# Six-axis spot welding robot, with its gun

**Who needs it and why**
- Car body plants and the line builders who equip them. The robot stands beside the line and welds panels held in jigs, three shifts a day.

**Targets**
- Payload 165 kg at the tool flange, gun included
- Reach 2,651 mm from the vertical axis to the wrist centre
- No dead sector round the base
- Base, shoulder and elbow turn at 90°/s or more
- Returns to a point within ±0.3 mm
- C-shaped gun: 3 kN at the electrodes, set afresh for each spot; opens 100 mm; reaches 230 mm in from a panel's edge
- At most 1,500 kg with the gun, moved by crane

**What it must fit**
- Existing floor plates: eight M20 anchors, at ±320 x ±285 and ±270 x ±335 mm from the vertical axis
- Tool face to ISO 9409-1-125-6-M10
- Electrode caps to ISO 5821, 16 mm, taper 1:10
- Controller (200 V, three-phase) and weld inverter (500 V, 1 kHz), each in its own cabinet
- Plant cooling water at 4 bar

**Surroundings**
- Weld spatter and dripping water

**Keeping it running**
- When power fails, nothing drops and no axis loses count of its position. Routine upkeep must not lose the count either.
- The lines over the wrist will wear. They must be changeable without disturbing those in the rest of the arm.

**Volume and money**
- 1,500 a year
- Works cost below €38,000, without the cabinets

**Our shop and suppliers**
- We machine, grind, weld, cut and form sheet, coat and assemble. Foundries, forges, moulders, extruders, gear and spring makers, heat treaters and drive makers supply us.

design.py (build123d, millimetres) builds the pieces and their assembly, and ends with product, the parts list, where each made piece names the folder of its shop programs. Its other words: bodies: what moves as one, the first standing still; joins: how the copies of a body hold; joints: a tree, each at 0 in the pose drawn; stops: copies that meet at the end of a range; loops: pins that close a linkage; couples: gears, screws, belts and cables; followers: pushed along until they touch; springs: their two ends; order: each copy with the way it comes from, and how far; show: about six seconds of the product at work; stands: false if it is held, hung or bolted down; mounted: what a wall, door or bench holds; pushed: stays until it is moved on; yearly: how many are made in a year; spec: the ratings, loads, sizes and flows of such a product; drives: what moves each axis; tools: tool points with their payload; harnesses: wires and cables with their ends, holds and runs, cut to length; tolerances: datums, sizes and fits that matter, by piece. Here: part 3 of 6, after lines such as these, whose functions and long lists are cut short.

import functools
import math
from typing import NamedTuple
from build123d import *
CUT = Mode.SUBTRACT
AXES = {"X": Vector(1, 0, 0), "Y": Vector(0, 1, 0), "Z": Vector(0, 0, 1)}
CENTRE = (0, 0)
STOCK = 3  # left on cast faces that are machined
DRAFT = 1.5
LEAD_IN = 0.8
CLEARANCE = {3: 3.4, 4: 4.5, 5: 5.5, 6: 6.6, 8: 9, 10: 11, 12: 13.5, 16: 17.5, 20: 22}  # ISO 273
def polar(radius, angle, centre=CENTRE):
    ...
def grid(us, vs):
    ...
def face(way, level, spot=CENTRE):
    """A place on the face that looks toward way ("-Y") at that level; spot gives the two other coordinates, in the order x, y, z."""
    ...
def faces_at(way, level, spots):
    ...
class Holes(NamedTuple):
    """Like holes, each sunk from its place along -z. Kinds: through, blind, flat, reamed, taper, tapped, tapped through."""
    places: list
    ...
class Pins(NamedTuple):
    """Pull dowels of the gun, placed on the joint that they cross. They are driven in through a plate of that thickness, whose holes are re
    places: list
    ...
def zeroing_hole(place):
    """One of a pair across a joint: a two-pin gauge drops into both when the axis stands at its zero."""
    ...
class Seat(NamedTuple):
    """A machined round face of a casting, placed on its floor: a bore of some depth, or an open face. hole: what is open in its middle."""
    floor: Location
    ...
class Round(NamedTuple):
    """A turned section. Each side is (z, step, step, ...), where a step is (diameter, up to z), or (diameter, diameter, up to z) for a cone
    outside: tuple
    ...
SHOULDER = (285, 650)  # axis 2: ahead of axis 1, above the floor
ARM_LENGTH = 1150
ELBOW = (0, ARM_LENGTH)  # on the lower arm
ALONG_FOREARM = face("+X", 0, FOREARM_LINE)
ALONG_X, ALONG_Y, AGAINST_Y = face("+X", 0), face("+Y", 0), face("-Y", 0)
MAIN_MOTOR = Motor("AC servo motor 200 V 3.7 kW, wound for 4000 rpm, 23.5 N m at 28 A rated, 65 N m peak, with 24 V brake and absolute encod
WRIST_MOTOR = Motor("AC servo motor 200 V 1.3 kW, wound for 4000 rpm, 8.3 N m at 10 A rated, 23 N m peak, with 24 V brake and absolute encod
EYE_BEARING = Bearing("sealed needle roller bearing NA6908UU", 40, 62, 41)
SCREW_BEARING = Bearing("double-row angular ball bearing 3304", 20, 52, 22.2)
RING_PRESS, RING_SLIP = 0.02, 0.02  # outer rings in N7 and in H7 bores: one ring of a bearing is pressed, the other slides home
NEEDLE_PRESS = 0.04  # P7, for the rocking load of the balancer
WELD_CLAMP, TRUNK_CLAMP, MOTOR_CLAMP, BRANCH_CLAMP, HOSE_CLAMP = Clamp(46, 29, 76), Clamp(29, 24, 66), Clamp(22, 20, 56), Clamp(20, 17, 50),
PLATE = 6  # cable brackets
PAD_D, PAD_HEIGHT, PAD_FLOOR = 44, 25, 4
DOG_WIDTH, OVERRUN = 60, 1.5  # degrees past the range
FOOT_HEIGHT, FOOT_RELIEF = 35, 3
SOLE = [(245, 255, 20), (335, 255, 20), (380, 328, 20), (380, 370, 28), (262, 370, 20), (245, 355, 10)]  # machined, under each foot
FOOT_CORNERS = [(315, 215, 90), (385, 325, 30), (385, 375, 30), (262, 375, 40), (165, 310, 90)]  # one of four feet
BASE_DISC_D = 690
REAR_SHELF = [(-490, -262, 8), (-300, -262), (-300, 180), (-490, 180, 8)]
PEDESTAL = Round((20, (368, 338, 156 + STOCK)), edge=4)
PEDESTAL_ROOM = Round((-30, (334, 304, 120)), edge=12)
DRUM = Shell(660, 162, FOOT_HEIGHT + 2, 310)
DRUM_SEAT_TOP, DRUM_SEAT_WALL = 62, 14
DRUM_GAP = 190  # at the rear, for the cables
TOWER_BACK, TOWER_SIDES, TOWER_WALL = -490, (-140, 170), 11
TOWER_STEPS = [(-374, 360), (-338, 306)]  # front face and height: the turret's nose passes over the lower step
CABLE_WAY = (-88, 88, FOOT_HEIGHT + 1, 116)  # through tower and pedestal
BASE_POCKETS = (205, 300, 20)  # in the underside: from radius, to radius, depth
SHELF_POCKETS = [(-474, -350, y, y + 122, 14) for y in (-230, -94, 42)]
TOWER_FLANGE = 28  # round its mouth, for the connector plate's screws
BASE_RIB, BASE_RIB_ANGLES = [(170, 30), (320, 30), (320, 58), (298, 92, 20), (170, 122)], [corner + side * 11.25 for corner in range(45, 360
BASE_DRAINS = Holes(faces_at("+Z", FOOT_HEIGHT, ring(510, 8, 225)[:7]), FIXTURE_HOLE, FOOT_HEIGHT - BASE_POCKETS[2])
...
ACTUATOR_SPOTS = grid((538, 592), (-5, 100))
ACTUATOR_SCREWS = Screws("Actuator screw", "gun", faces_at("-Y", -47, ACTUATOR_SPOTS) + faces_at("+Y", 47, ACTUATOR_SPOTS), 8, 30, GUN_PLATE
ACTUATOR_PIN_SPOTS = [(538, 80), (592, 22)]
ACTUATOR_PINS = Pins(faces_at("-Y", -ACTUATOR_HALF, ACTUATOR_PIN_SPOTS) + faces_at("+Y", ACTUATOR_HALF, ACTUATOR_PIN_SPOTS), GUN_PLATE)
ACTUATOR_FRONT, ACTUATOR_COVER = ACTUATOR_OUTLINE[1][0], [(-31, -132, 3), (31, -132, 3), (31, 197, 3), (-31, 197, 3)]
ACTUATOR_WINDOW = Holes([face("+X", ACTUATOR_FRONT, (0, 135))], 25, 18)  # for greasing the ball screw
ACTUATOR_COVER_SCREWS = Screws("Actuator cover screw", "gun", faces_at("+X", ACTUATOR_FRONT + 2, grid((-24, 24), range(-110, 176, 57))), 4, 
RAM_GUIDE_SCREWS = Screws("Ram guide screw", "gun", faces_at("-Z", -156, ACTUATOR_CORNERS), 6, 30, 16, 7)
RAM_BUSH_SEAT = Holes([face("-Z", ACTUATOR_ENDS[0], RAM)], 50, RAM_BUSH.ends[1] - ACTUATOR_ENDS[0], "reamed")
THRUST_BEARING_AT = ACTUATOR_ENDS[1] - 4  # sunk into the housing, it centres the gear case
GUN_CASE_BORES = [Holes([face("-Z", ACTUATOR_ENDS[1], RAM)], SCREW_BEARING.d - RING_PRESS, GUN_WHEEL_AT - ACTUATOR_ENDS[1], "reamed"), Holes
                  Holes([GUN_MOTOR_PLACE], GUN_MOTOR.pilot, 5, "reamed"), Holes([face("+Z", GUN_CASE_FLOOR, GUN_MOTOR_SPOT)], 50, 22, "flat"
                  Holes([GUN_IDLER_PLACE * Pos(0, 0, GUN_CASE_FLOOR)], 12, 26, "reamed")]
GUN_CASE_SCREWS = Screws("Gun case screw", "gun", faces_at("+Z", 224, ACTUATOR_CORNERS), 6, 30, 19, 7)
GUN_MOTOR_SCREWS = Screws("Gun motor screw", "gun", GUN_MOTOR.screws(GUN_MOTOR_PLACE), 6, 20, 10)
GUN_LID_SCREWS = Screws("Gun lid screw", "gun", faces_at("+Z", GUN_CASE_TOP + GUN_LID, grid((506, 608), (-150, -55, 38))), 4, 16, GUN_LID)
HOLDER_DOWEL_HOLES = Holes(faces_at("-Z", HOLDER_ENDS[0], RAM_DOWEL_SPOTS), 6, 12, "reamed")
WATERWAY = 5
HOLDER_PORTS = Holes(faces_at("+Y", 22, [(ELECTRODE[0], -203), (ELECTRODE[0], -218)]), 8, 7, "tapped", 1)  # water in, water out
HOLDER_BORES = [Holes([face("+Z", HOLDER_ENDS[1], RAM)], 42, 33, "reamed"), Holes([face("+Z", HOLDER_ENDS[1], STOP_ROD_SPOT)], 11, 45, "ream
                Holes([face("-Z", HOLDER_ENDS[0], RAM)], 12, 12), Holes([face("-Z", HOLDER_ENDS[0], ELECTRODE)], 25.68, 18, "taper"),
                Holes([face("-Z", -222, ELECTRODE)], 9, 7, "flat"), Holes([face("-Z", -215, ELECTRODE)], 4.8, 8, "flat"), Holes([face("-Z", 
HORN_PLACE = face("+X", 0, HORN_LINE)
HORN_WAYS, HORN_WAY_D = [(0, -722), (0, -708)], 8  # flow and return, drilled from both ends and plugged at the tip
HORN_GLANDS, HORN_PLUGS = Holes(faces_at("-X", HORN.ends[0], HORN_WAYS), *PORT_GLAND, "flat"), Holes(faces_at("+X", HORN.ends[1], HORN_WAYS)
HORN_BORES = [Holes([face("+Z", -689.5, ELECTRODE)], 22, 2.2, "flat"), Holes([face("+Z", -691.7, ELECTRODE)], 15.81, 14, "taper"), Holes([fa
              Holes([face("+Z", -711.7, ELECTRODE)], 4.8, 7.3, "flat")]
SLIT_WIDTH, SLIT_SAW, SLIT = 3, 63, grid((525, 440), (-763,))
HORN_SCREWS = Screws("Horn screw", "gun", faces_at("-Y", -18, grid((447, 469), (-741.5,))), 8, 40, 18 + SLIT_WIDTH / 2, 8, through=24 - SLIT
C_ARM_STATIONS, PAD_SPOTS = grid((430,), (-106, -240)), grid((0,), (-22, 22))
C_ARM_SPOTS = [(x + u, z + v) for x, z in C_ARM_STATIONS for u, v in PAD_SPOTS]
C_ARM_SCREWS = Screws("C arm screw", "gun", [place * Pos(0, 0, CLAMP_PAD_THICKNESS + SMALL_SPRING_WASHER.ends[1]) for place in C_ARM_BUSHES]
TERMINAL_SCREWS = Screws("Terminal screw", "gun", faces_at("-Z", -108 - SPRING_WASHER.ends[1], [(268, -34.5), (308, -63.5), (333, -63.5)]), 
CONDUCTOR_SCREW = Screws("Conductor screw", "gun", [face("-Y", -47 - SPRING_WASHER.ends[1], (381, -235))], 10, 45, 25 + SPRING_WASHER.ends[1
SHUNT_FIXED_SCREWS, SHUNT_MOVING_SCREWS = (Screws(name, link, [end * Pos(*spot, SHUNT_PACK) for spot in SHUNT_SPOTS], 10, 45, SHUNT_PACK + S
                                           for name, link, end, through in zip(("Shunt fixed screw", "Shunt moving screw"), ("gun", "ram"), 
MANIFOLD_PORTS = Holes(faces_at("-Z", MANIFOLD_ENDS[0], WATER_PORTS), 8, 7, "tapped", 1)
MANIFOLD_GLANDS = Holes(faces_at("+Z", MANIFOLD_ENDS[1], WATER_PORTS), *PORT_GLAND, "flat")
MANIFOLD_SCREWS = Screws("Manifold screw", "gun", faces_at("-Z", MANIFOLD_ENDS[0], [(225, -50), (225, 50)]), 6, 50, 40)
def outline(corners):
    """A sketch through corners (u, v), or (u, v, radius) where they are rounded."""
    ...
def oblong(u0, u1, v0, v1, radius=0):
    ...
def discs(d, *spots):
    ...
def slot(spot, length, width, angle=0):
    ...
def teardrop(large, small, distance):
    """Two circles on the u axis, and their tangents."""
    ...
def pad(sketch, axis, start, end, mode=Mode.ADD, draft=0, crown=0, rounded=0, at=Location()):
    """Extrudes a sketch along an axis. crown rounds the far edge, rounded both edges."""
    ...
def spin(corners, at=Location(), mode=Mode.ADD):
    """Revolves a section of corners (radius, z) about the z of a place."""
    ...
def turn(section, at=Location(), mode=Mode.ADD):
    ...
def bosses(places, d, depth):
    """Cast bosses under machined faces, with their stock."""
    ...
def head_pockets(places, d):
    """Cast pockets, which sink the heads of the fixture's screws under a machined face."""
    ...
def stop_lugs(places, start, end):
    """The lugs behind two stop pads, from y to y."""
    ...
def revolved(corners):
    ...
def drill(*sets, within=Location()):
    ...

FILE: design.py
def machine(seats):
    """Faces and bores of a casting; each bore has a lead-in."""
    tools = []
    for floor, d, depth, _, lead_in in seats:
        top = depth or 3 * STOCK
        mouth = [(d / 2, top - lead_in), (d / 2 + lead_in, top)] if depth and lead_in else [(d / 2, top)]
        tools.append(floor * revolved([(0, 0), (d / 2, 0), *mouth, (0, top)]))
    add(tools, mode=CUT)


def cored(seats, mode=CUT):
    """The bores as cast, with stock on wall and floor."""
    cores = []
    for floor, d, depth, hole, _ in seats:
        if depth:
            low, high = STOCK if hole < d else -STOCK, depth + STOCK + 3
            cores.append(floor * revolved([(0, low), (d / 2 - STOCK, low), (d / 2 - STOCK + min(0.03 * (high - low), 1.5), high), (0, high)]))
    add(cores, mode=mode)


def tooth_gap(module, teeth, backlash):
    """The gap between two involute teeth, on the +x side of its wheel."""
    pitch = module * teeth / 2
    base, root, top = pitch * math.cos(math.radians(20)), pitch - 1.25 * module, pitch + 1.1 * module

    def flank(radius, side):
        pressure = math.acos(base / max(radius, base))
        half = (math.pi * module / 2 + backlash) / (2 * pitch) + math.tan(pressure) - pressure - math.tan(math.radians(20)) + math.radians(20)
        return polar(radius, side * math.degrees(half))

    low = base if base > root + 0.2 else root
    with BuildSketch() as gap:
        with BuildLine():
            for side in (-1, 1):
                ThreePointArc(flank(low, side), flank(0.55 * low + 0.45 * top, side), flank(top, side))
                if low > root:
                    Line(flank(root, side), flank(low, side))
            Line(flank(root, -1), flank(root, 1))
            Polyline(flank(top, -1), (top + module, 0), flank(top, 1))
        make_face()
    return gap.sketch


def hob(gear):
    """Cuts the teeth; one of them stands on +x."""
    gap = extrude(Plane.XY.offset(gear.start) * tooth_gap(gear.module, gear.teeth, gear.backlash), gear.end - gear.start, dir=(0, 0, 1), mode=Mode.PRIVATE)
    with PolarLocations(0, gear.teeth, 180 / gear.teeth):
        add(gap, mode=CUT)


def keyseat(key):
    for side in key.sides:
        pad(slot((0, key.z), key.length, key.width, 90), "X", key.shaft / 2 - key.sunk, key.shaft / 2 + 1, CUT, at=side)


def keyway(key, start, end):
    pad(oblong(-key.reach * key.twin, key.reach, -key.width / 2, key.width / 2), "Z", start, end, CUT)


def fold(strip):
    """Bent sheet, with its inner and outer radii."""
    points = [Vector(p) for p in strip.line]
    ways = [(b - a).normalized() for a, b in zip(points, points[1:])]
    sides = {1: [], -1: []}
    for point, before, after in zip(points, ways[:1] + ways, ways + ways[-1:]):
        mitre = AXES["Z"].cross(before + after) * (strip.thickness / 2 / (1 + before.dot(after)))
        bend = before.cross(after).Z
        for side, corners in sides.items():
            corner = point + mitre * side
            corners.append((corner.X, corner.Y, strip.radius + strip.thickness * (side * bend < 0)) if abs(bend) > 1e-6 else (corner.X, corner.Y))
    pad(outline(sides[1] + sides[-1][::-1]), strip.axis, strip.start, strip.end)


def sector(r0, r1, z0, z1, start, end, mode=Mode.ADD):
    revolve(Rot(0, 0, start) * (Plane.XZ * oblong(r0, r1, z0, z1)), Axis.Z, end - start, mode=mode)


def roll(shell):
    sector(shell.d / 2 - shell.thickness, shell.d / 2, shell.start, shell.end, -shell.angle / 2, shell.angle / 2)


def some(screws, start, end):
    """Those of a set that go into one piece."""
    return screws._replace(places=screws.places[start:end])


def dowel_hole(place, flipped=False):
    return Holes([place * Rot(180 * flipped, 0, 0)], 10, 11, "reamed")


def turned(section, *holes, within=Location(), keys=()):
    """A turned piece with its holes and keyseats."""
    with BuildPart() as piece:
        turn(section)
        drill(*holes, within=within)
        for key in keys:
            keyseat(key)
    return piece.part


def keyed_gear(section, gear, key):
    with BuildPart() as wheel:
        turn(section)
        keyway(key, *section.ends)
        hob(gear)
    return wheel.part


def plate(corners, axis, start, end, *holes):
    with BuildPart() as piece:
        pad(outline(corners), axis, start, end)
        drill(*holes)
    return piece.part


# ---------------------------------------------------------------- base and turret


def base_outline():
    quarter = FOOT_CORNERS
    half = quarter + [(-x, y, r) for x, y, r in quarter[::-1]]
    return outline(half + [(-x, -y, r) for x, y, r in half])


@functools.cache
def base_skin():
    """The base as the pattern leaves it: four feet, the pedestal, the seat of the drum and the connector tower."""
    with BuildPart() as skin:
        pad(base_outline(), "Z", FOOT_RELIEF, FOOT_HEIGHT, draft=DRAFT, crown=4)
        for u, v in grid((-1, 1), (-1, 1)):
            pad(outline([(u * x, v * y, radius) for x, y, radius in SOLE]), "Z", FOOT_RELIEF, -STOCK, draft=10)
        turn(Round((FOOT_RELIEF, (BASE_DISC_D, BASE_DISC_D - 2, FOOT_HEIGHT)), edge=0))
        pad(outline([(x - STOCK, *rest) for x, *rest in REAR_SHELF]), "Z", FOOT_RELIEF, FOOT_HEIGHT, draft=DRAFT)
        with BuildPart():
            seat = DRUM.d / 2 - DRUM.thickness
            spin([(seat - DRUM_SEAT_WALL - 1, 30), (seat + STOCK, 30), (seat + STOCK - 1, DRUM_SEAT_TOP), (seat - DRUM_SEAT_WALL, DRUM_SEAT_TOP)])
            pad(outline([(-DRUM_GAP / 2, 20), (DRUM_GAP / 2, 20), (DRUM_GAP / 2 + 4, 70), (-DRUM_GAP / 2 - 4, 70)]), "X", -400, -200, CUT)
        turn(PEDESTAL)
        with BuildPart(mode=Mode.PRIVATE) as rib:
            pad(outline(BASE_RIB), "Y", -12, 12)
            pad(outline([(-11, 30), (11, 30), (8, 125), (-8, 125)]), "X", 160, 330, Mode.INTERSECT)
        add([Rot(0, 0, angle) * rib.part for angle in BASE_RIB_ANGLES])
        for inset, (front, top) in enumerate(TOWER_STEPS):
            pad(oblong(TOWER_BACK - 9 + 40 * inset, front, TOWER_SIDES[0] + 6 * inset, TOWER_SIDES[1] - 6 * inset, 16), "Z", FOOT_RELIEF, top, draft=1.1, crown=6)
        pad(oblong(STOP_FACE - 15, STOP_FACE + STOCK + 3, -78, 78), "Z", CABLE_WAY[3], STOP_BLOCK[-1][1] + 2, draft=1.1)
        split(bisect_by=Plane.YZ.offset(TOWER_BACK - STOCK))
        bosses([BASE_WELD_CLAMP, BASE_TRUNK_CLAMP], 94, 10)
        inner, outer, depth = BASE_POCKETS
        for angle in range(0, 360, 45):
            if angle != 180:
                pad(outline([(*polar(r, angle + side * 18), 18) for r, side in ((inner, -1), (outer, -1), (outer, 1), (inner, 1))]), "Z", 0, depth, CUT, draft=8)
        for pocket in SHELF_POCKETS:
            pad(oblong(*pocket), "Z", 0, depth, CUT, draft=8)
        turn(PEDESTAL_ROOM, mode=CUT)
        pad(discs(DRIVER_WAY, *SWING_CASE_SPOTS), "Z", BASE_PAD + STOCK, 0, CUT, draft=3)
        cored(BASE_SEATS)
    return skin.part


@functools.cache
def base_core():
    """The tower's room, the cable way and the hole under the cable tube."""
    with BuildPart() as core:
        left, right = TOWER_SIDES[0] + TOWER_FLANGE, TOWER_SIDES[1] - TOWER_FLANGE
        for front, top in TOWER_STEPS:
            pad(oblong(left, right, CABLE_WAY[2], top - TOWER_WALL - 6, 12), "X", TOWER_BACK - 12, front - TOWER_WALL - 5)
        front, top = TOWER_STEPS[0]
        pad(oblong(left - TOWER_WALL, right + TOWER_WALL, CABLE_WAY[2] + 14, top - 32, 10), "X", TOWER_BACK + TOWER_FLANGE, front - 2 * TOWER_WALL)
        pad(oblong(*CABLE_WAY, 12), "X", -400, -120)
        pad(discs(BASE_BORE), "Z", 110, 150)
    return core.part


BASE_HOLES = [ANCHOR_HOLES[0], SPOT_FACES, EARTH_SCREW.tapped, SWING_CARRIER_SCREWS.tapped, TUBE_SCREWS.tapped, BASE_CLAMP_SCREWS.tapped, BOX_SCREWS.tapped, DRAIN_THREAD]
BASE_JIG_HOLES = [CONNECTOR_SCREWS.tapped, ANCHOR_HOLES[1], JACK_SCREWS.tapped, DRUM_SCREWS.tapped, BATTERY_WAY, FOOT_HOLES, STOP_BLOCK_SCREWS.tapped,
                  zeroing_hole(face("+Z", TOWER_STEPS[1][1], (-360, 0)))]
BASE_FACES = [Seat(place, 100) for place in (BASE_WELD_CLAMP, BASE_TRUNK_CLAMP)]


def make_base():
    with BuildPart() as base:
        add(base_skin())
        add(base_core(), mode=CUT)
        split(bisect_by=Plane.XY)
        split(bisect_by=Plane.YZ.offset(TOWER_BACK))
        seat = DRUM.d / 2 - DRUM.thickness
        sector(seat, seat + 6, FOOT_HEIGHT + 1, DRUM_SEAT_TOP + 1, -164, 164, CUT)
        pad(oblong(STOP_FACE, STOP_FACE + 10, -100, 100), "Z", STOP_FACE_FOOT, TOWER_STEPS[1][1], CUT)
        machine(BASE_SEATS + BASE_FACES)
        drill(*BASE_HOLES, *BASE_JIG_HOLES, BASE_DRAINS)
    return base.part


def rolled(shell, *holes):
    with BuildPart() as piece:
        roll(shell)
        drill(*holes)
    return piece.part


STRAP_THREADS = STRAP_SCREWS.tapped.within(DRUM_PLACES[0])


def make_drum_half():
    return rolled(DRUM, DRUM_HOLES, STRAP_THREADS)


def make_drum_strap():
    return rolled(DRUM_STRAP, STRAP_HOLES)


def toggle_pocket():
    """A vee whose cheeks the toggle lies on, with room round its eye."""
    cheek = polar(TOGGLE_WIDTH / 2, -TOGGLE_THROW, TOGGLE_PIVOT)
    knee, top = (polar(length, 90 - TOGGLE_THROW, cheek) for length in (22, 105))
    right = [(knee[0], TOGGLE_PIVOT[1] - 19, 12), knee, (*top, 8)]
    return outline(right + [(-y, *rest) for y, *rest in right[::-1]])


def make_stop_block():
    with BuildPart() as block:
        pad(outline(STOP_BLOCK), "X", STOP_FACE, STOP_BLOCK_FRONT)
        pad(toggle_pocket(), "X", TOGGLE_FLOOR, STOP_BLOCK_FRONT, CUT)
        drill(*STOP_BLOCK_SCREWS.clear, TOGGLE_THREAD)
    return block.part


TOGGLE_OUTLINE = [(x, side * TOGGLE_WIDTH / 2, 14) for x, side in ((-TOGGLE_WIDTH / 2, -1), (TOGGLE_LENGTH + TOGGLE_WIDTH / 2, -1), (TOGGLE_LENGTH + TOGGLE_WIDTH / 2, 1), (-TOGGLE_WIDTH / 2, 1))]


def make_stop_toggle():
    return plate(TOGGLE_OUTLINE, "Z", 0, TOGGLE_THICKNESS, TOGGLE_BORE)


CONNECTOR_PLATE_THREADS = [SOCKET_SCREWS.tapped, MEDIA_SCREWS.tapped, BOARD_POSTS, BATTERY_SCREWS.tapped, DRAIN_PORT]


def make_connector_plate():
    with BuildPart() as panel:
        pad(outline(CONNECTOR_PLATE), "X", CONNECTOR_PLATE_BACK, TOWER_BACK)
        with BuildSketch(Plane.YZ.offset(CONNECTOR_PLATE_BACK)):
            with Locations(*SOCKET_SPOTS):
                RectangleRounded(*SOCKET_WINDOW, 3)
            with Locations(MEDIA_SPOT):
                RectangleRounded(*MEDIA_WINDOW, 3)
        extrude(amount=PANEL, mode=CUT)
        drill(*CONNECTOR_SCREWS.clear, *CONNECTOR_PLATE_THREADS)
    return panel.part


def make_battery_box():
    with BuildPart() as box:
        fold(BATTERY_BOX)
        pad(outline([(-306, -140), (-262, -214), (-240, -214), (-240, -140)]), "Z", 170, 190, CUT)  # clears the drum
        drill(*BOX_SCREWS.clear)
    return box.part


def make_battery_board():
    with BuildPart() as board:
        with BuildSketch():
            Rectangle(*BOARD_SIZE[:2])
            with Locations(*BOARD_HOLES):
                Circle(1.6, mode=CUT)
        extrude(amount=BOARD_SIZE[2])
    return board.part


def make_cable_tube():
    return turned(CABLE_TUBE, *TUBE_SCREWS.clear)


def make_tube_rim():
    return turned(TUBE_RIM)

def make_swing_wheel():
    with BuildPart() as wheel:
        turn(SWING_WHEEL)
        drill(*SWING_WHEEL_SCREWS.clear, SWING_WHEEL_PULLERS)
        hob(SWING_WHEEL_TEETH)
    return wheel.part


def make_swing_pinion():
    return keyed_gear(SWING_PINION, SWING_PINION_TEETH, MAIN_MOTOR.key)


def make_large_washer():
    return turned(LARGE_WASHER)


def make_small_washer():
    return turned(SMALL_WASHER)


@functools.cache
def turret_casting():
    """A disc over the swing reducer, the shoulder ring on its foot, and two ribbed brackets for the balancer."""
    with BuildPart() as turret:
        turn(TURRET_DISC)
        pad(outline(TURRET_NOSE), "Z", TURRET_PARTING, 362, draft=4, crown=8)
        pad(oblong(-96, 96, -96, 96, 56), "Z", -35, STOCK, draft=3, at=SWING_MOTOR)
        bosses([face("+Z", DECK - STOCK - 1)], 160, 12)
        bosses(DECK_CLAMPS, DECK_PAD_D, 24)
        bosses(TURRET_NIPPLES.places, 28, 12)
        with BuildPart():
            pad(outline(RING_FOOT), "Y", BARREL_FACE + 8, RING_SIDES[1] - 4, rounded=12)
            pad(outline(RING_FOOT_POCKET), "Y", BARREL_FACE, RING_SIDES[0], CUT)
        spin([(0, BARREL_FACE), (BARREL_D / 2, BARREL_FACE, 3), (BARREL_D / 2 + 2, RING_SIDES[0], 6), (RING_D / 2, RING_SIDES[0], 4), (RING_D / 2, RING_SIDES[1] + STOCK), (0, RING_SIDES[1] + STOCK)], ALONG_SHOULDER)
        pad(outline(LIFTING_LUG), "Y", RING_SIDES[0] + 1, RING_SIDES[1] - 1, rounded=4)
        stop_lugs(SHOULDER_STOPS, BARREL_FACE + 3, RING_SIDES[0] + 10)
        pad(oblong(*SWING_DOG), "Z", TURRET_PARTING, SWING_DOG_FOOT, draft=DRAFT)
        pad(outline(OUTER_BRACKET), "Y", BALANCER_PLANE - BRACKET_FACE + 2, BALANCER_PLANE - BRACKET_GAP, rounded=8)
        pad(outline(OUTER_BRACKET_FOOT), "X", -150, -4)
        pad(outline(INNER_BRACKET), "Y", BALANCER_PLANE + BRACKET_GAP, BALANCER_PLANE + BRACKET_FACE - 2, rounded=8)
        for gusset, levels in ((OUTER_GUSSET, OUTER_GUSSETS_AT), (INNER_GUSSET, INNER_GUSSETS_AT)):
            for x in levels:
                pad(outline(gusset), "X", x, x + GUSSET)
        for z in GUSSET_SHELVES:
            pad(oblong(INNER_GUSSETS_AT[0] + 1, INNER_GUSSETS_AT[1] + 1, INNER_GUSSET[0][0], INNER_GUSSET[1][0] - 2), "Z", z, z + GUSSET)
        pad(slot(CENTRE, WELD_CLAMP.span + 22, 26), "Z", -22, 0, at=GUSSET_CLAMP)
        pad(outline(OUTER_RIB), "Y", USER_PAD_FACE + 18, USER_PAD_FACE, crown=4)
        for spot, length in USER_PADS:
            pad(slot(spot, length, 30), "Y", USER_PAD_FACE + 14, USER_PAD_FACE, crown=5)
        for place in BRACKET_TOPS:
            pad(slot(CENTRE, 44, 27), "Z", -20, 0, at=place)
        bosses([place * Pos(0, 0, BRACKET_FACE) for place in TRUNNION_PLACES], 108, 12)
        bosses(faces_at("-Y", TURRET_PLATE_FACE, TURRET_PLATE_SPOTS), 26, 12)
        turn(Round((230, (TURRET_ROOM[0] + 4, TURRET_ROOM[0], TURRET_ROOM[1]), (116, 380)), edge=0), mode=CUT)
        pad(discs(72, SWING_MOTOR_SPOT), "Z", 273, 380, CUT)
        turn(Round((-80, (BARREL_BORE + 2, BARREL_BORE, RING_FLOOR + 2 * STOCK)), edge=0), ALONG_SHOULDER, CUT)
        cored(TURRET_SEATS)
    return turret.part


TURRET_HOLES = [SWING_CASE_SCREWS.tapped, SWING_MOTOR_SCREWS.tapped, DECK_CLAMP_SCREWS.tapped, TURRET_NIPPLES, MOTOR_BASE_SCREWS.tapped, TRUNNION_SCREWS.tapped, TURRET_PLATE_SCREWS.tapped, RING_HOLES]
TURRET_JIG_HOLES = [SHOULDER_STOP_SCREWS.tapped, LIFTING_THREADS, USER_THREADS, RIB_THREADS, NOSE_THREADS, MAST_SCREWS.tapped, GUSSET_CLAMP_SCREWS.tapped,
                    zeroing_hole(face("+Z", 335, (-318, 0))), zeroing_hole(face("+X", SHOULDER[0] + BARREL_D / 2 + 0.5, (-56, SHOULDER[1])))]


def make_turret():
    with BuildPart() as turret:
        add(turret_casting())
        machine(TURRET_SEATS)
        drill(*TURRET_HOLES, *TURRET_JIG_HOLES, TURRET_RIM_HOLES, TURRET_WEB_HOLES)
    return turret.part


def disc_casting(section, seats):
    """A round cover as cast: stock on its spigot, under its flange and on its crown."""
    start, (spigot, shoulder), *steps, crown = section.outside
    with BuildPart() as casting:
        turn(Round((start - STOCK, (spigot + 2 * STOCK - 1, spigot + 2 * STOCK, shoulder - STOCK), *steps, (*crown[:2], crown[2] + STOCK)), edge=0))
        cored(seats)
    return casting.part


def spigot(section):
    """Turns the spigot of a round casting, and the faces at its two ends."""
    start, (d, shoulder), *_ = section.outside
    spin([(0, start), (d / 2 - LEAD_IN, start), (d / 2, start + LEAD_IN), (d / 2, shoulder), (d, shoulder), (d, start - 10), (0, start - 10)], mode=CUT)


MOTOR_BASE_HOLES = [holes.within(ALONG_SHOULDER) for holes in (*MOTOR_BASE_SCREWS.clear, SHOULDER_CASE_SCREWS.tapped, SHOULDER_MOTOR_SCREWS.tapped, MOTOR_BASE_NIPPLES)]
MOTOR_BASE_FACE, FRONT_PLATE_FACE = Seat(face("+Z", MOTOR_BASE.ends[1]), 264, hole=108), Seat(face("+Z", FRONT_PLATE.ends[1]), 112, hole=66)


def make_motor_base():
    with BuildPart() as base:
        add(disc_casting(MOTOR_BASE, MOTOR_BASE_SEATS))
        spigot(MOTOR_BASE)
        machine([MOTOR_BASE_FACE, *MOTOR_BASE_SEATS])
        drill(*MOTOR_BASE_HOLES)
    return base.part


def make_cable_mast():
    return plate(MAST, "Y", MAST_FACE, RING_SIDES[0], *MAST_SCREWS.clear, MAST_CLAMP_SCREWS.tapped)


def make_turret_plate():
    return plate(TURRET_PLATE, "Y", TURRET_PLATE_FACE - PLATE, TURRET_PLATE_FACE, *TURRET_PLATE_SCREWS.clear, TURRET_CLAMP_SCREWS.tapped)


# ---------------------------------------------------------------- balancer


@functools.cache
def can_skin():
    with BuildPart() as skin:
        spin(CAN_SKIN)
        for place in (ALONG_Y, AGAINST_Y):
            spin([(0, 110), (80, 110), (55, CAN_BOSS + STOCK), (0, CAN_BOSS + STOCK)], place)
        spin([(140, -22), (158, -10, 5), (158, 10, 5), (140, 22)])  # a belt between the trunnion bosses
        spin([(0, -14), (30, -14), (20, -0.6), (0, 0)], CAN_PAD)
        cored(CAN_SEATS[5::3])
    return skin.part


CAN_HOLES = [FRONT_PLATE_SCREWS.tapped, TAIL_CAP_SCREWS.tapped]


def make_balancer_can():
    with BuildPart() as can:
        add(can_skin())
        spin(CAN_ROOM, mode=CUT)
        machine(CAN_SEATS)
        drill(*CAN_HOLES, CAN_DRAINS, JACKING_THREADS, CAN_EYE_THREAD)
    return can.part


def make_front_plate():
    with BuildPart() as cover:
        add(disc_casting(FRONT_PLATE, FRONT_PLATE_SEATS))
        spigot(FRONT_PLATE)
        machine([FRONT_PLATE_FACE, *FRONT_PLATE_SEATS])
        drill(*FRONT_PLATE_SCREWS.clear, CAN_VENTS)
    return cover.part


def make_guide_ring():
    return turned(GUIDE_RING)


def make_tail_cap():
    return turned(TAIL_CAP, *TAIL_CAP_SCREWS.clear)


def make_guide_tube():
    return turned(GUIDE_TUBE)


def make_piston():
    return turned(PISTON)


def make_piston_bush():
    return turned(PISTON_BUSH)


def make_rod_tube():
    return turned(ROD_TUBE)


def make_rod_plug():
    return turned(ROD_PLUG, EYE_SCREW.tapped)


EYE_HOLES = [Holes([face("-Y", -EYE_WIDTH / 2, (0, ROD_HOME))], EYE_BEARING.d - NEEDLE_PRESS, EYE_WIDTH, "reamed"), *EYE_SCREW._replace(grip=18).clear, EYE_THREAD]


def make_rod_eye():
    return plate(EYE_OUTLINE, "Y", -EYE_WIDTH / 2, EYE_WIDTH / 2, *EYE_HOLES)


def spring(wire, outside, coils):
    return turned(Round((0, (outside, SPRING_FITTED)), (0, (outside - 2 * wire, SPRING_FITTED)), 0))


def make_outer_spring():
    return spring(*OUTER_SPRING)


def make_inner_spring():
    return spring(*INNER_SPRING)


TRUNNION_PIN_HOLES = some(TRUNNION_SCREWS, 0, 4).within(TRUNNION_PLACES[0]).clear


def make_trunnion_pin():
    return turned(TRUNNION_PIN, *TRUNNION_PIN_HOLES)


LINK_PIN_HOLES = [*LINK_SCREWS.within(LINK_PLACE).clear, LINK_NIPPLE, LINK_GREASE_WAY]


def make_link_pin():
    return turned(LINK_PIN, *LINK_PIN_HOLES, LINK_CROSS_WAY)


def make_link_spacer():
    return turned(LINK_SPACER)


# ---------------------------------------------------------------- lower arm


def arm_section(z, back, front, outer, inner, wide, narrow, relief, wall=0):
    """Eight sides with rounded corners; front and back lean away from the parting."""
    back, front, outer, inner = back + wall, front - wall, outer + wall, inner - wall
    wide, narrow = wide - 0.55 * wall, narrow - 0.4 * wall
    near, far = (0.025 * abs(y - min(ARM_PARTING, outer + wide)) for y in (outer + wide, inner - narrow))
    corners = [(back + wide, outer), (front - 1.3 * wide, outer), (front - near, outer + wide), (front - far, inner - narrow),
               (front - far - narrow, inner), (back + far + relief + narrow, inner), (back + far + relief, inner - narrow), (back + near, outer + wide)]
    return Plane.XY.offset(z) * outline([(*corner, 6 if wall else 14) for corner in corners])


def bridge_section(distance, width, outer):
    """Across the rib that carries the link pin's outer end, at a distance from the pin."""
    way = Vector(BRIDGE_ROOT[0] - CRANK[0], 0, BRIDGE_ROOT[1] - CRANK[1]).normalized()
    return Plane(Vector(CRANK[0], 0, CRANK[1]) + way * distance, x_dir=AXES["Y"], z_dir=way) * oblong(outer, BRIDGE_SIDES[0] - 2, -width / 2, width / 2, 8)


@functools.cache
def arm_skin():
    with BuildPart() as skin:
        loft([arm_section(*row) for row in ARM_ROWS])
        spin([(0, HEAD_FACE - 3), (HEAD_D / 2 + 4, HEAD_FACE - 3), (HEAD_D / 2 + 8, -200), (0, -200)], face("+Y", 0, ELBOW), CUT)  # room for the reducer's screws
        spin([(0, HUB_RIM), (HUB_D / 2 + 1, HUB_RIM, 16), (HUB_D / 2 - 2, HUB_FACE - 2, 3), (175, HUB_FACE - 2), (173, HUB_FACE + STOCK), (0, HUB_FACE + STOCK)], ALONG_Y * Rot(0, 0, 180))
        spin([(0, HEAD_RIM), (HEAD_D / 2 - 3, HEAD_RIM, 14), (HEAD_D / 2, ARM_PARTING), (HEAD_D / 2 - 1, HEAD_FACE + STOCK), (0, HEAD_FACE + STOCK)], face("+Y", 0, ELBOW))
        spin([(0, -340), (HUB_POCKET_D / 2 + 12, -340), (HUB_POCKET_D / 2 - 6, HUB_FLOOR, 24), (0, HUB_FLOOR)], ALONG_Y * Rot(0, 0, 180), CUT)
        spin([(0, -360), (HEAD_POCKET_D / 2 + 10, -360), (HEAD_POCKET_D / 2, HEAD_FLOOR, 8), (0, HEAD_FLOOR)], face("+Y", 0, ELBOW), CUT)
        pad(outline(ROD_SWEEP), "Y", HUB_FLOOR - 4, HUB_RIM - 10, CUT)
        loft([bridge_section(0, 74, -211), bridge_section(85, 54, -220), bridge_section(170, 50, -248), bridge_section(255, 56, -282)])
        pad(discs(BRIDGE_BOSS_D, CRANK), "Y", BRIDGE_SIDES[1] - STOCK, BRIDGE_SIDES[0], rounded=9)
        bosses([face("-Y", CRANK_BOSS_FACE, CRANK)], 78, 12)
        bosses(ARM_NIPPLES.places, 48, 8)
        for angle in HEAD_RIB_ANGLES:
            pad(oblong(*HEAD_RIB), "Y", HEAD_FLOOR + 1, HEAD_FLOOR - 22, draft=4, at=Pos(0, 0, ARM_LENGTH) * Rot(0, -angle, 0))
        dog, half = Rot(0, -SHOULDER_DOG_ANGLE, 0) * Pos(SHOULDER_STOP_RADIUS, 0, 0), DOG_WIDTH / 2 + 1
        pad(oblong(-44, PAD_D / 2 + 4, -half - 3, half + 3, 6), "Y", HUB_FACE - 50, HUB_FACE - 3, draft=DRAFT, at=dog)  # ties the shoulder's dog to the hub
        for place, root, level in ((dog, HUB_FACE - 3, SHOULDER_STOP_LEVEL), (Pos(0, 0, ARM_LENGTH - ELBOW_STOP_RADIUS) * Rot(0, 90, 0), -226, ELBOW_STOP_LEVEL)):
            pad(oblong(-PAD_D / 2, PAD_D / 2, -half, half, 4), "Y", root, level + PAD_D / 2 - 2, draft=DRAFT, at=place)
        bosses(faces_at("-Y", LOWER_PLATE_FACE, LOWER_PLATE_SPOTS) + faces_at("-Y", UPPER_PLATE_FACE, UPPER_PLATE_SPOTS), 26, 24)
        cored(ARM_SEATS)
    return skin.part


@functools.cache
def arm_core():
    """The hollow of the shank, with the window and the two holes that it stands in."""
    with BuildPart() as core:
        loft([arm_section(*row, wall=ARM_WALL) for row in ARM_ROWS[1:-1]])
        pad(discs(HUB_POCKET_D + 52), "Y", -360, -60, CUT)
        pad(oblong(-300, 300, -400, 0), "Z", *ARM_HOLLOW, Mode.INTERSECT)
        pad(oblong(-60, 60, 865, 1000, 15), "Y", -242, -180, CUT)  # a thicker wall under the elbow's dog
        pad(slot(*ARM_WINDOW, 90), "Y", -290, -375, draft=2)
        pad(discs(ARM_CORE_HOLE_D, *ARM_CORE_HOLES), "Y", -220, -75, draft=2)
    return core.part


ARM_HOLES = [*SHOULDER_CARRIER_SCREWS.clear, *ELBOW_CARRIER_SCREWS.clear, LINK_SCREWS.tapped, LOWER_PLATE_SCREWS.tapped, UPPER_PLATE_SCREWS.tapped, ARM_NIPPLES]
ARM_ZEROING_HOLES = [zeroing_hole(face("+X", HUB_D / 2 - 1, (-82, 0))), zeroing_hole(face("-X", -HEAD_D / 2, (ARM_PARTING, ARM_LENGTH)))]


def make_lower_arm():
    with BuildPart() as arm:
        add(arm_skin())
        add(arm_core(), mode=CUT)
        machine(ARM_SEATS)
        drill(*ARM_HOLES, *ARM_FIXTURE_HOLES, *ARM_ZEROING_HOLES)
    return arm.part


LOWER_PLATE_THREADS, UPPER_PLATE_THREADS = ([some(screws, k, k + 2).tapped for screws in (ARM_POST_SCREWS, ARM_CLAMP_SCREWS)] for k in (0, 2))


def make_lower_plate():
    return plate(LOWER_PLATE, "Y", LOWER_PLATE_FACE - PLATE, LOWER_PLATE_FACE, *LOWER_PLATE_SCREWS.clear, *LOWER_PLATE_THREADS)


def make_upper_plate():
    return plate(UPPER_PLATE, "Y", UPPER_PLATE_FACE - PLATE, UPPER_PLATE_FACE, *UPPER_PLATE_SCREWS.clear, *UPPER_PLATE_THREADS)


# ---------------------------------------------------------------- elbow housing, forearm and shafts


@functools.cache
def elbow_casting():
    """The ring for the reducer, a web up to the gear case, and an apron in front of the elbow motor."""
    with BuildPart() as housing:
        turn(ELBOW_RING, ALONG_Y * Rot(0, 0, 180))
        pad(outline(ELBOW_WEB), "Y", *ELBOW_WEB_SIDES, rounded=12)
        stop_lugs(ELBOW_STOPS, ELBOW_STOP_LEVEL - 25, ELBOW_STOP_LEVEL + 25)
        pad(outline(GEAR_CASE_REAR), "X", GEAR_CASE_BACK + 1, 244, crown=22)
        spin([(0, 205), (GEAR_CASE_D / 2 - 8, 205), (GEAR_CASE_D / 2, 260, 100), (GEAR_CASE_D / 2, GEAR_CASE_FRONT + STOCK), (0, GEAR_CASE_FRONT + STOCK)], ALONG_FOREARM)
        for place in WRIST_MOTORS:
            pad(oblong(-65, 65, -65, 65, 12), "Z", -4, STOCK, at=place)
        pad(outline(APRON), "Y", -150, APRON_END, crown=4)
        for y in (-78, 62):
            pad(outline(APRON_RIB), "Y", y, y + 16, rounded=5)
        for x in TOP_PADS:
            pad(slot((x, 0), 150, 24, 90), "Z", 370, 408, crown=4)
        bosses([OUTRIGGER_PLACE * face("-Y", 0, (0, 8))], 70, 22)
        pad(discs(92), "Z", STOCK, 30, CUT, at=OUTRIGGER_PLACE * face("-Y", 0, (0, 8)))
        bosses([face("+X", CHIN_FACE, (0, 45))], 70, 18)
        turn(GEAR_ROOM, ALONG_FOREARM, CUT)
        pad(discs(68, *WRIST_MOTOR_SPOTS), "X", 185, 226, CUT)
        cored(ELBOW_SEATS)
    return housing.part


ELBOW_HOLES = [ELBOW_CASE_SCREWS.tapped, ELBOW_STOP_SCREWS.tapped, OUTRIGGER_SCREWS.tapped, ELBOW_MOTOR_SCREWS.tapped, WRIST_MOTOR_SCREWS.tapped,
               FOREARM_SCREWS.tapped, dowel_hole(FOREARM_DOWEL), CHIN_SCREWS.tapped, ELBOW_PLUG, ELBOW_RING_THREADS]
ELBOW_JIG_HOLES = [GEAR_CASE_NIPPLE, GEAR_CASE_PLUG, ELBOW_STOP_SCREWS.tapped, zeroing_hole(face("-X", -204, (-184, 0)))]

def make_elbow_housing():
    with BuildPart() as housing:
        add(elbow_casting())
        for place in WRIST_MOTORS:
            pad(oblong(-66, 66, -66, 66), "Z", 0, 2 * STOCK, CUT, at=place)
        machine(ELBOW_SEATS)
        drill(*ELBOW_HOLES, *ELBOW_JIG_HOLES, ELBOW_WEB_HOLES, APRON_HOLES)
    return housing.part


def make_outrigger():
    with BuildPart() as bracket:
        fold(OUTRIGGER)
        drill(*OUTRIGGER_SCREWS.clear, OUTRIGGER_CLAMP_SCREWS.tapped, within=OUTRIGGER_PLACE)
    return bracket.part


def make_chin_bracket():
    with BuildPart() as bracket:
        fold(CHIN_BRACKET)
        pad(outline(CHIN_OUTLINE), "Z", -10, 80, Mode.INTERSECT)
        drill(*CHIN_SCREWS.clear, CHIN_CLAMP_SCREWS.tapped, JUNCTION_SCREWS.tapped)
    return bracket.part


@functools.cache
def forearm_skin():
    with BuildPart() as skin:
        spin(FOREARM_SKIN, Rot(0, 0, 180))
        pad(slot(CENTRE, 104, 38), "Z", -10, STOCK, draft=15, at=FOREARM_CLAMP)
        pad(oblong(-16, 16, -14, 14, 5), "Z", -7, 0, draft=10, at=FOREARM_PAD)
        head_pockets(faces_at("-Z", 338, FOREARM_FIXTURE_SPOTS), 16)
    return skin.part


FOREARM_HOLES = [holes.within(ALONG_FOREARM) for holes in (*FOREARM_SCREWS.clear, dowel_hole(FOREARM_DOWEL, True), CARTRIDGE_SCREWS.tapped, ROLL_CASE_SCREWS.tapped, FOREARM_CLAMP_SCREWS.tapped, SLEEVE_SCREWS.tapped)]
FOREARM_JIG_HOLES = [FOREARM_PLUGS, FOREARM_THREADS, zeroing_hole(FOREARM_PAD)]


def make_forearm():
    with BuildPart() as forearm:
        add(forearm_skin())
        spin(FOREARM_ROOM, mode=CUT)
        spigot(FOREARM_FLANGE)
        rim = FOREARM_FLANGE.outside[-1][0] / 2
        sector(rim, rim + 10, *FOREARM_FLANGE.ends, 0, 360, CUT)  # the sleeve sits here
        machine(FOREARM_SEATS)
        drill(*FOREARM_HOLES, *FOREARM_JIG_HOLES, FOREARM_FIXTURE_HOLES)
    return forearm.part


def make_bearing_cartridge():
    return turned(CARTRIDGE, *CARTRIDGE_SCREWS.clear, within=ALONG_FOREARM)


BAND_THREADS = some(BAND_SCREWS, 0, len(BAND_HOLES.places)).tapped.within(BAND_PLACES[0])


def make_right_sleeve():
    return rolled(SLEEVE, SLEEVE_HOLES, BAND_THREADS)


def make_sleeve_band():
    return rolled(SLEEVE_BAND, BAND_HOLES)


def make_left_sleeve():
    with BuildPart() as half:
        add(make_right_sleeve())
        sector(SLEEVE.d / 2 - 5, SLEEVE.d / 2 + 5, *SLEEVE_WINDOW[2:], *SLEEVE_WINDOW[:2], CUT)
    return half.part


def make_roll_pinion():
    return keyed_gear(ROLL_PINION, ROLL_PINION_TEETH, WRIST_MOTOR.key)


def make_bend_pinion():
    return keyed_gear(BEND_PINION, BEND_PINION_TEETH, WRIST_MOTOR.key)


def make_twist_pinion():
    return keyed_gear(TWIST_PINION, TWIST_PINION_TEETH, WRIST_MOTOR.key)


def make_roll_wheel():
    return keyed_gear(ROLL_WHEEL, ROLL_TEETH, ROLL_WHEEL_KEY)


def make_bend_wheel():
    return keyed_gear(BEND_WHEEL, BEND_TEETH, BEND_WHEEL_KEY)


def make_twist_wheel():
    return keyed_gear(TWIST_WHEEL, TWIST_TEETH, TWIST_WHEEL_KEY)


def make_roll_tail():
    return turned(ROLL_TAIL, keys=[ROLL_WHEEL_KEY])


def make_roll_tube():
    return turned(ROLL_TUBE)


def make_roll_socket():
    with BuildPart() as socket:
        turn(ROLL_SOCKET)
        keyway(ROLL_INPUT_KEY, *ROLL_SOCKET.ends)
    return socket.part


def make_bend_tail():
    return turned(BEND_TAIL, keys=[BEND_WHEEL_KEY])


def make_bend_tube():
    return turned(BEND_TUBE)


def make_bend_nose():
    return turned(BEND_NOSE, keys=[BEND_NOSE_KEY])


def make_twist_tail():
    return turned(TWIST_TAIL, keys=[TWIST_WHEEL_KEY])


def make_twist_tube():
    return turned(TWIST_TUBE)


def make_twist_nose():
    with BuildPart() as nose:
        turn(TWIST_NOSE)
        spin([(0, 0), (CENTRE_HOLE / 2, 0), (0, -CENTRE_HOLE / 2)], face("+Z", TWIST_NOSE.ends[1]), CUT)
        keyseat(TWIST_NOSE_KEY)
    return nose.part


def make_twist_spacer():
    return turned(TWIST_SPACER)


def make_mitre_spacer():
    return turned(MITRE_SPACER)


# ---------------------------------------------------------------- wrist


@functools.cache
def wrist_casting():
    with BuildPart() as wrist:
        spin(NECK, ALONG_X * Rot(0, 0, 90))
        spin(KNUCKLE, ALONG_Y)
        pad(slot(CENTRE, 60, 46, 90), "Z", -20, STOCK, draft=4, at=NECK_PAD)
        for angle in range(45, 360, 90):
            pad(outline(NECK_RIB), "Y", -5, 5, at=Rot(angle, 0, 0))
        spin([(0, -90), (WRIST_ROOM_D / 2, -90), (WRIST_ROOM_D / 2, 44, 8), (0, 44)], ALONG_Y, CUT)
        pad(discs(WRIST_ROOM_D - 3), "X", -59, -20, CUT)
        cored(WRIST_SEATS)
    return wrist.part


WRIST_HOLES = [ROLL_CARRIER_SCREWS.tapped, BEND_CARRIER_SCREWS.tapped, WRIST_TRUNNION_SCREWS.tapped, ROLL_BRACKET_SCREWS.tapped]
WRIST_JIG_HOLES = [WRIST_PLUG, zeroing_hole(face("-Y", -79, (-190, 0))), zeroing_hole(face("+Z", 92, (0, -67)))]


def make_wrist_base():
    with BuildPart() as wrist:
        add(wrist_casting())
        machine(WRIST_SEATS)
        drill(*WRIST_HOLES, *WRIST_JIG_HOLES)
    return wrist.part


@functools.cache
def fork_casting():
    """The bend body: a round cheek for the reducer, a hollow one for the spur pair, and the nose that joins them."""
    with BuildPart() as fork:
        pad(teardrop(CHEEK_D - 4, 130, 90), "Y", RIGHT_CHEEK[0] + 2, RIGHT_CHEEK[1] - 1, rounded=5)
        pad(discs(CHEEK_D), "Y", RIGHT_CHEEK[0] - STOCK, RIGHT_CHEEK[1], crown=4)
        pad(teardrop(*GEAR_CHEEK, CROSS[0]), "Y", LEFT_CHEEK[1] + STOCK, LEFT_CHEEK[0], crown=6)
        pad(outline(FORK_BRIDGE), "X", 120, FORK_FRONT - 4, rounded=10)
        spin([(0, 126), (70, 126), (84, 134, 6), (84, FORK_FRONT + STOCK), (0, FORK_FRONT + STOCK)], ALONG_X * Rot(0, 0, 90))
        pad(discs(76, CROSS), "Y", LEFT_CHEEK[0] + 8, -38, crown=14)
        bosses([BEND_BRACKET_PAD], 36, 14)
        pad(discs(50), "Z", 0, 3 * STOCK, CUT, at=BEND_BRACKET_PAD)
        pad(teardrop(*GEAR_POCKET, CROSS[0]), "Y", LEFT_CHEEK[1] + 5, CHEEK_FLOOR - 1, CUT, crown=3)
        bosses([face("+Y", CHEEK_FLOOR, CROSS)], 64, 3)
        pad(discs(57, CROSS), "Y", 49, -29, CUT, crown=6)
        pad(discs(56), "X", CROSS[0], FORK_FRONT, CUT)
        head_pockets(FORK_FIXTURE_HOLES[0].places, 13)
        cored(FORK_SEATS)
    return fork.part


FORK_HOLES = [BEND_CASE_SCREWS.tapped, GEAR_COVER_SCREWS.tapped, TWIST_CASE_SCREWS.tapped, BEND_BRACKET_SCREWS.tapped]
TWIST_ZERO = Rot(18, 0, 0)  # between two screws
FORK_JIG_HOLES = [FORK_PLUGS, zeroing_hole(face("+Z", CHEEK_D / 2, (0, -92))), zeroing_hole(TWIST_ZERO * face("+Z", 84, (150, 0)))]


def make_bend_body():
    with BuildPart() as fork:
        add(fork_casting())
        machine(FORK_SEATS)
        drill(*FORK_HOLES, *FORK_JIG_HOLES, *FORK_FIXTURE_HOLES)
    return fork.part


def make_wrist_trunnion():
    return turned(WRIST_TRUNNION, *WRIST_TRUNNION_SCREWS.clear, within=ALONG_Y)


def make_cheek_spacer():
    return turned(CHEEK_SPACER)


def make_bearing_sleeve():
    d, start, end = SLEEVE_GLAND
    with BuildPart() as sleeve:
        turn(BEARING_SLEEVE)
        turn(tube(d, d + 6, start, end, 0), mode=CUT)
    return sleeve.part


def make_cross_shaft():
    return turned(CROSS_SHAFT, keys=[CROSS_MITRE_KEY, CHEEK_WHEEL_KEY])


def make_cheek_wheel():
    return keyed_gear(CHEEK_WHEEL, CHEEK_WHEEL_TEETH, CHEEK_WHEEL_KEY)


def make_cheek_pinion():
    with BuildPart() as pinion:
        turn(CHEEK_PINION)
        hob(CHEEK_PINION_TEETH)
        keyseat(CROSS_MITRE_KEY)
    return pinion.part


BEND_COVER_HOLES = [holes.within(AGAINST_Y) for holes in (*BEND_COVER_SCREWS.clear, BEND_COVER_NIPPLE, BEND_COVER_PLUG)]


def make_bend_cover():
    return turned(BEND_COVER, *BEND_COVER_HOLES)


@functools.cache
def gear_cover_casting():
    with BuildPart() as cover:
        pad(teardrop(GEAR_CHEEK[0] + 4, GEAR_CHEEK[1] + 6, CROSS[0]), "Y", LEFT_CHEEK[1] - STOCK, GEAR_COVER_TOP, draft=3, crown=6)
        pad(teardrop(*GEAR_POCKET, CROSS[0]), "Y", LEFT_CHEEK[1] - STOCK, GEAR_COVER_CEILING, CUT, draft=5, crown=3)
        pad(discs(40, CENTRE, CROSS), "Y", GEAR_COVER_CEILING, 109, draft=30)
    return cover.part


def make_gear_cover():
    with BuildPart() as cover:
        add(gear_cover_casting())
        split(bisect_by=Plane.ZX.offset(LEFT_CHEEK[1]))
        drill(*GEAR_COVER_SCREWS.clear, *GEAR_COVER_SEATS)
    return cover.part


TOOL_FLANGE_HOLES = [holes.within(ALONG_X) for holes in (*FLANGE_SCREWS.clear, SPACER_SCREWS._replace(through=25).tapped, dowel_hole(FLANGE_DOWEL))]
FLANGE_DOWEL_SLOTS = [slot(spot, *DOWEL_SLOT) for spot in CARRIER_DOWEL_SPOTS]
FLANGE_ZEROING_HOLE = zeroing_hole(TWIST_ZERO * face("+Z", 80, (-15, 0))).within(ALONG_X)


def make_tool_flange():
    with BuildPart() as flange:
        turn(TOOL_FLANGE)
        drill(*TOOL_FLANGE_HOLES, FLANGE_ZEROING_HOLE)
        for opening in FLANGE_DOWEL_SLOTS:
            pad(opening, "Z", *TOOL_FLANGE.ends, CUT)
    return flange.part


def make_roll_bracket():
    with BuildPart() as bracket:
        fold(ROLL_BRACKET)
        pad(outline(ROLL_BRACKET_OUTLINE), "Y", 50, 120, Mode.INTERSECT)
        drill(*ROLL_BRACKET_SCREWS.clear, LOOP_CLAMP_SCREWS.tapped, WRIST_POST_SCREWS.tapped)
    return bracket.part


def make_roll_rib():
    return plate(ROLL_RIB, "Z", -PLATE / 2, PLATE / 2)


def make_bend_bracket():
    with BuildPart() as bracket:
        fold(BEND_BRACKET)
        fillet(bracket.edges().filter_by(Axis.Z).group_by(Axis.Y)[0], 5)
        pad(oblong(-48, 48, -14, 14, 8), "Z", -PLATE, 0, at=FORK_CLAMP)
        drill(*BEND_BRACKET_SCREWS.clear, FORK_CLAMP_SCREWS.tapped)
    return bracket.part


# ---------------------------------------------------------------- gun


@functools.cache
def spacer_casting():
    """Two flanges and two webs off the centre, between which the harness crosses axis 6."""
    with BuildPart() as spacer:
        front = SPACER_LENGTH - SPACER_FLANGE - 2
        pad(outline(SPACER_OUTLINE), "X", -5, SPACER_FLANGE, rounded=3)
        pad(outline(SPACER_OUTLINE[:3] + [(62, 118, 10), *SPACER_TAB[2:], (-62, 118, 10), SPACER_OUTLINE[3]]), "X", front, front + SPACER_FLANGE, rounded=3)
        bosses([face("+X", SPACER_LENGTH)], 196, 3)
        y0, y1, z0, z1 = SPACER_WEB
        for left, right in ((y0, y1), (-y1, -y0)):
            pad(oblong(left, right, z0, z1, 8), "X", SPACER_FLANGE - 1, front + 1)
        roots = spacer.edges().filter_by(Plane.YZ).filter_by_position(Axis.X, SPACER_FLANGE - 1, front + 1).filter_by_position(Axis.Z, z0 - 1, z1 + 1)
        fillet([edge for edge in roots if y0 - 1 < abs(edge.center().Y) < y1 + 1], SPACER_ROOT)
        pad(discs(70), "X", -10, SPACER_LENGTH + 10, CUT)
        cored(SPACER_SEATS)
    return spacer.part


SPACER_HOLES = [holes.within(SPACER_PLACE) for holes in (*SPACER_SCREWS.clear, MOUNTING_SCREWS.tapped, MOUNTING_PINS.blind, dowel_hole(FLANGE_DOWEL, True), SPACER_CLAMP_SCREWS.tapped)]


def make_gun_spacer():
    with BuildPart() as spacer:
        add(spacer_casting())
        machine(SPACER_SEATS)
        drill(*SPACER_HOLES, *SPACER_FIXTURE_HOLES)
    return spacer.part


def between_hangers(z0, z1):
    return [(-GUN_HALF, z0), (GUN_HALF, z0), (GUN_HALF, z1), (-GUN_HALF, z1)]


MOUNTING_PLATE_HOLES = [*MOUNTING_SCREWS.clear, HANGER_REAR_SCREWS.tapped, HANGER_REAR_PINS.blind, MOUNTING_PINS.through]
CROSS_PLATE_HOLES = [*CROSS_PLATE_SCREWS.clear, HANGER_FRONT_SCREWS.tapped, HANGER_FRONT_PINS.blind, CROSS_PLATE_PINS.through]
HANGER_HOLES = [Holes(faces_at("-Y", 0, [spot for spots in HANGER_SPOTS.values() for spot in spots]), CLEARANCE[10], GUN_PLATE),
                Holes(faces_at("-Y", 0, [spot for spots in HANGER_PIN_SPOTS for spot in spots]), Pins.slip, GUN_PLATE, "reamed")]
SIDE_PLATE_HOLES = [Holes(faces_at("-Y", 0, ACTUATOR_SPOTS), CLEARANCE[8], GUN_PLATE), Holes(faces_at("-Y", 0, C_ARM_SPOTS), 12, GUN_PLATE), Holes(faces_at("-Y", 0, C_ARM_STATIONS), 22, GUN_PLATE, "reamed"),
                    *[holes.within(Pos(0, ACTUATOR_HALF, 0)) for holes in (some(CROSS_PLATE_SCREWS, 3, 6).tapped, some(CROSS_PLATE_PINS, 2, 4).blind)],
                    Holes(faces_at("-Y", 0, ACTUATOR_PIN_SPOTS), Pins.slip, GUN_PLATE, "reamed")]
SIDE_CLAMP_THREADS = SIDE_CLAMP_SCREWS.tapped.within(Pos(0, ACTUATOR_HALF, 0))
ACTUATOR_HOLES = [Holes([face("+Z", ACTUATOR_ENDS[1], RAM), face("-Z", ACTUATOR_ENDS[0], RAM)], ACTUATOR_BORE, 174, "flat"), RAM_BUSH_SEAT, GUN_CASE_SCREWS.tapped, RAM_GUIDE_SCREWS.tapped, ACTUATOR_SCREWS.tapped,
                  Holes([face("+Z", ACTUATOR_ENDS[1], RAM)], SCREW_BEARING.d + RING_SLIP, ACTUATOR_ENDS[1] - THRUST_BEARING_AT, "reamed"), ACTUATOR_PINS.blind, ACTUATOR_WINDOW, ACTUATOR_COVER_SCREWS.tapped]
GUN_CASE_HOLES = [*GUN_CASE_BORES, *GUN_CASE_SCREWS.clear, GUN_MOTOR_SCREWS.tapped, GUN_LID_SCREWS.tapped]

HOLDER_HOLES = [*HOLDER_BORES, HOLDER_DOWEL_HOLES, HOLDER_PORTS, SHUNT_MOVING_SCREWS.tapped]
HORN_HOLES = [holes.within(HORN_PLACE) for holes in (*HORN_BORES, HORN_GLANDS)]
HORN_JIG_HOLES = [holes.within(HORN_PLACE) for holes in (HORN_PLUGS, Holes(HORN_GLANDS.places + HORN_PLUGS.places, HORN_WAY_D, 108))]
C_ARM_THREADS = [some(C_ARM_SCREWS, 0, len(C_ARM_SPOTS)).tapped, CONDUCTOR_SCREW.tapped]
HORN_CLAMP_HOLES = [*HORN_SCREWS._replace(grip=HORN_SCREWS.grip - SLIT_WIDTH).clear, HORN_SCREWS.tapped]
FIXED_CONDUCTOR_HOLES = [*some(TERMINAL_SCREWS, 0, 1).clear, *CONDUCTOR_SCREW.clear]
MOVING_CONDUCTOR_HOLES = [*some(TERMINAL_SCREWS, 1, 3).clear, SHUNT_FIXED_SCREWS.tapped]
MANIFOLD_HOLES = [MANIFOLD_GLANDS, Holes(MANIFOLD_GLANDS.places, WATERWAY, 32), MANIFOLD_PORTS, *MANIFOLD_SCREWS.clear]


def make_mounting_plate():
    return plate(between_hangers(*MOUNTING_PLATE[2:]), "X", *MOUNTING_PLATE[:2], *MOUNTING_PLATE_HOLES)


def make_cross_plate():
    return plate(between_hangers(*CROSS_PLATE[2:]), "X", *CROSS_PLATE[:2], *CROSS_PLATE_HOLES)


def make_hanger_plate():
    with BuildPart() as hanger:
        pad(outline(HANGER_PLATE), "Y", 0, GUN_PLATE)
        pad(slot(*HANGER_SLOT), "Y", 0, GUN_PLATE, CUT)
        drill(*HANGER_HOLES)
    return hanger.part


def make_side_plate():
    return plate(SIDE_PLATE, "Y", 0, GUN_PLATE, *SIDE_PLATE_HOLES, SIDE_CLAMP_THREADS)


def make_actuator_housing():
    return plate(ACTUATOR_OUTLINE, "Z", *ACTUATOR_ENDS, *ACTUATOR_HOLES)


def make_actuator_cover():
    return plate(ACTUATOR_COVER, "X", ACTUATOR_FRONT, ACTUATOR_FRONT + ACTUATOR_COVER_SCREWS.grip, *ACTUATOR_COVER_SCREWS.clear)
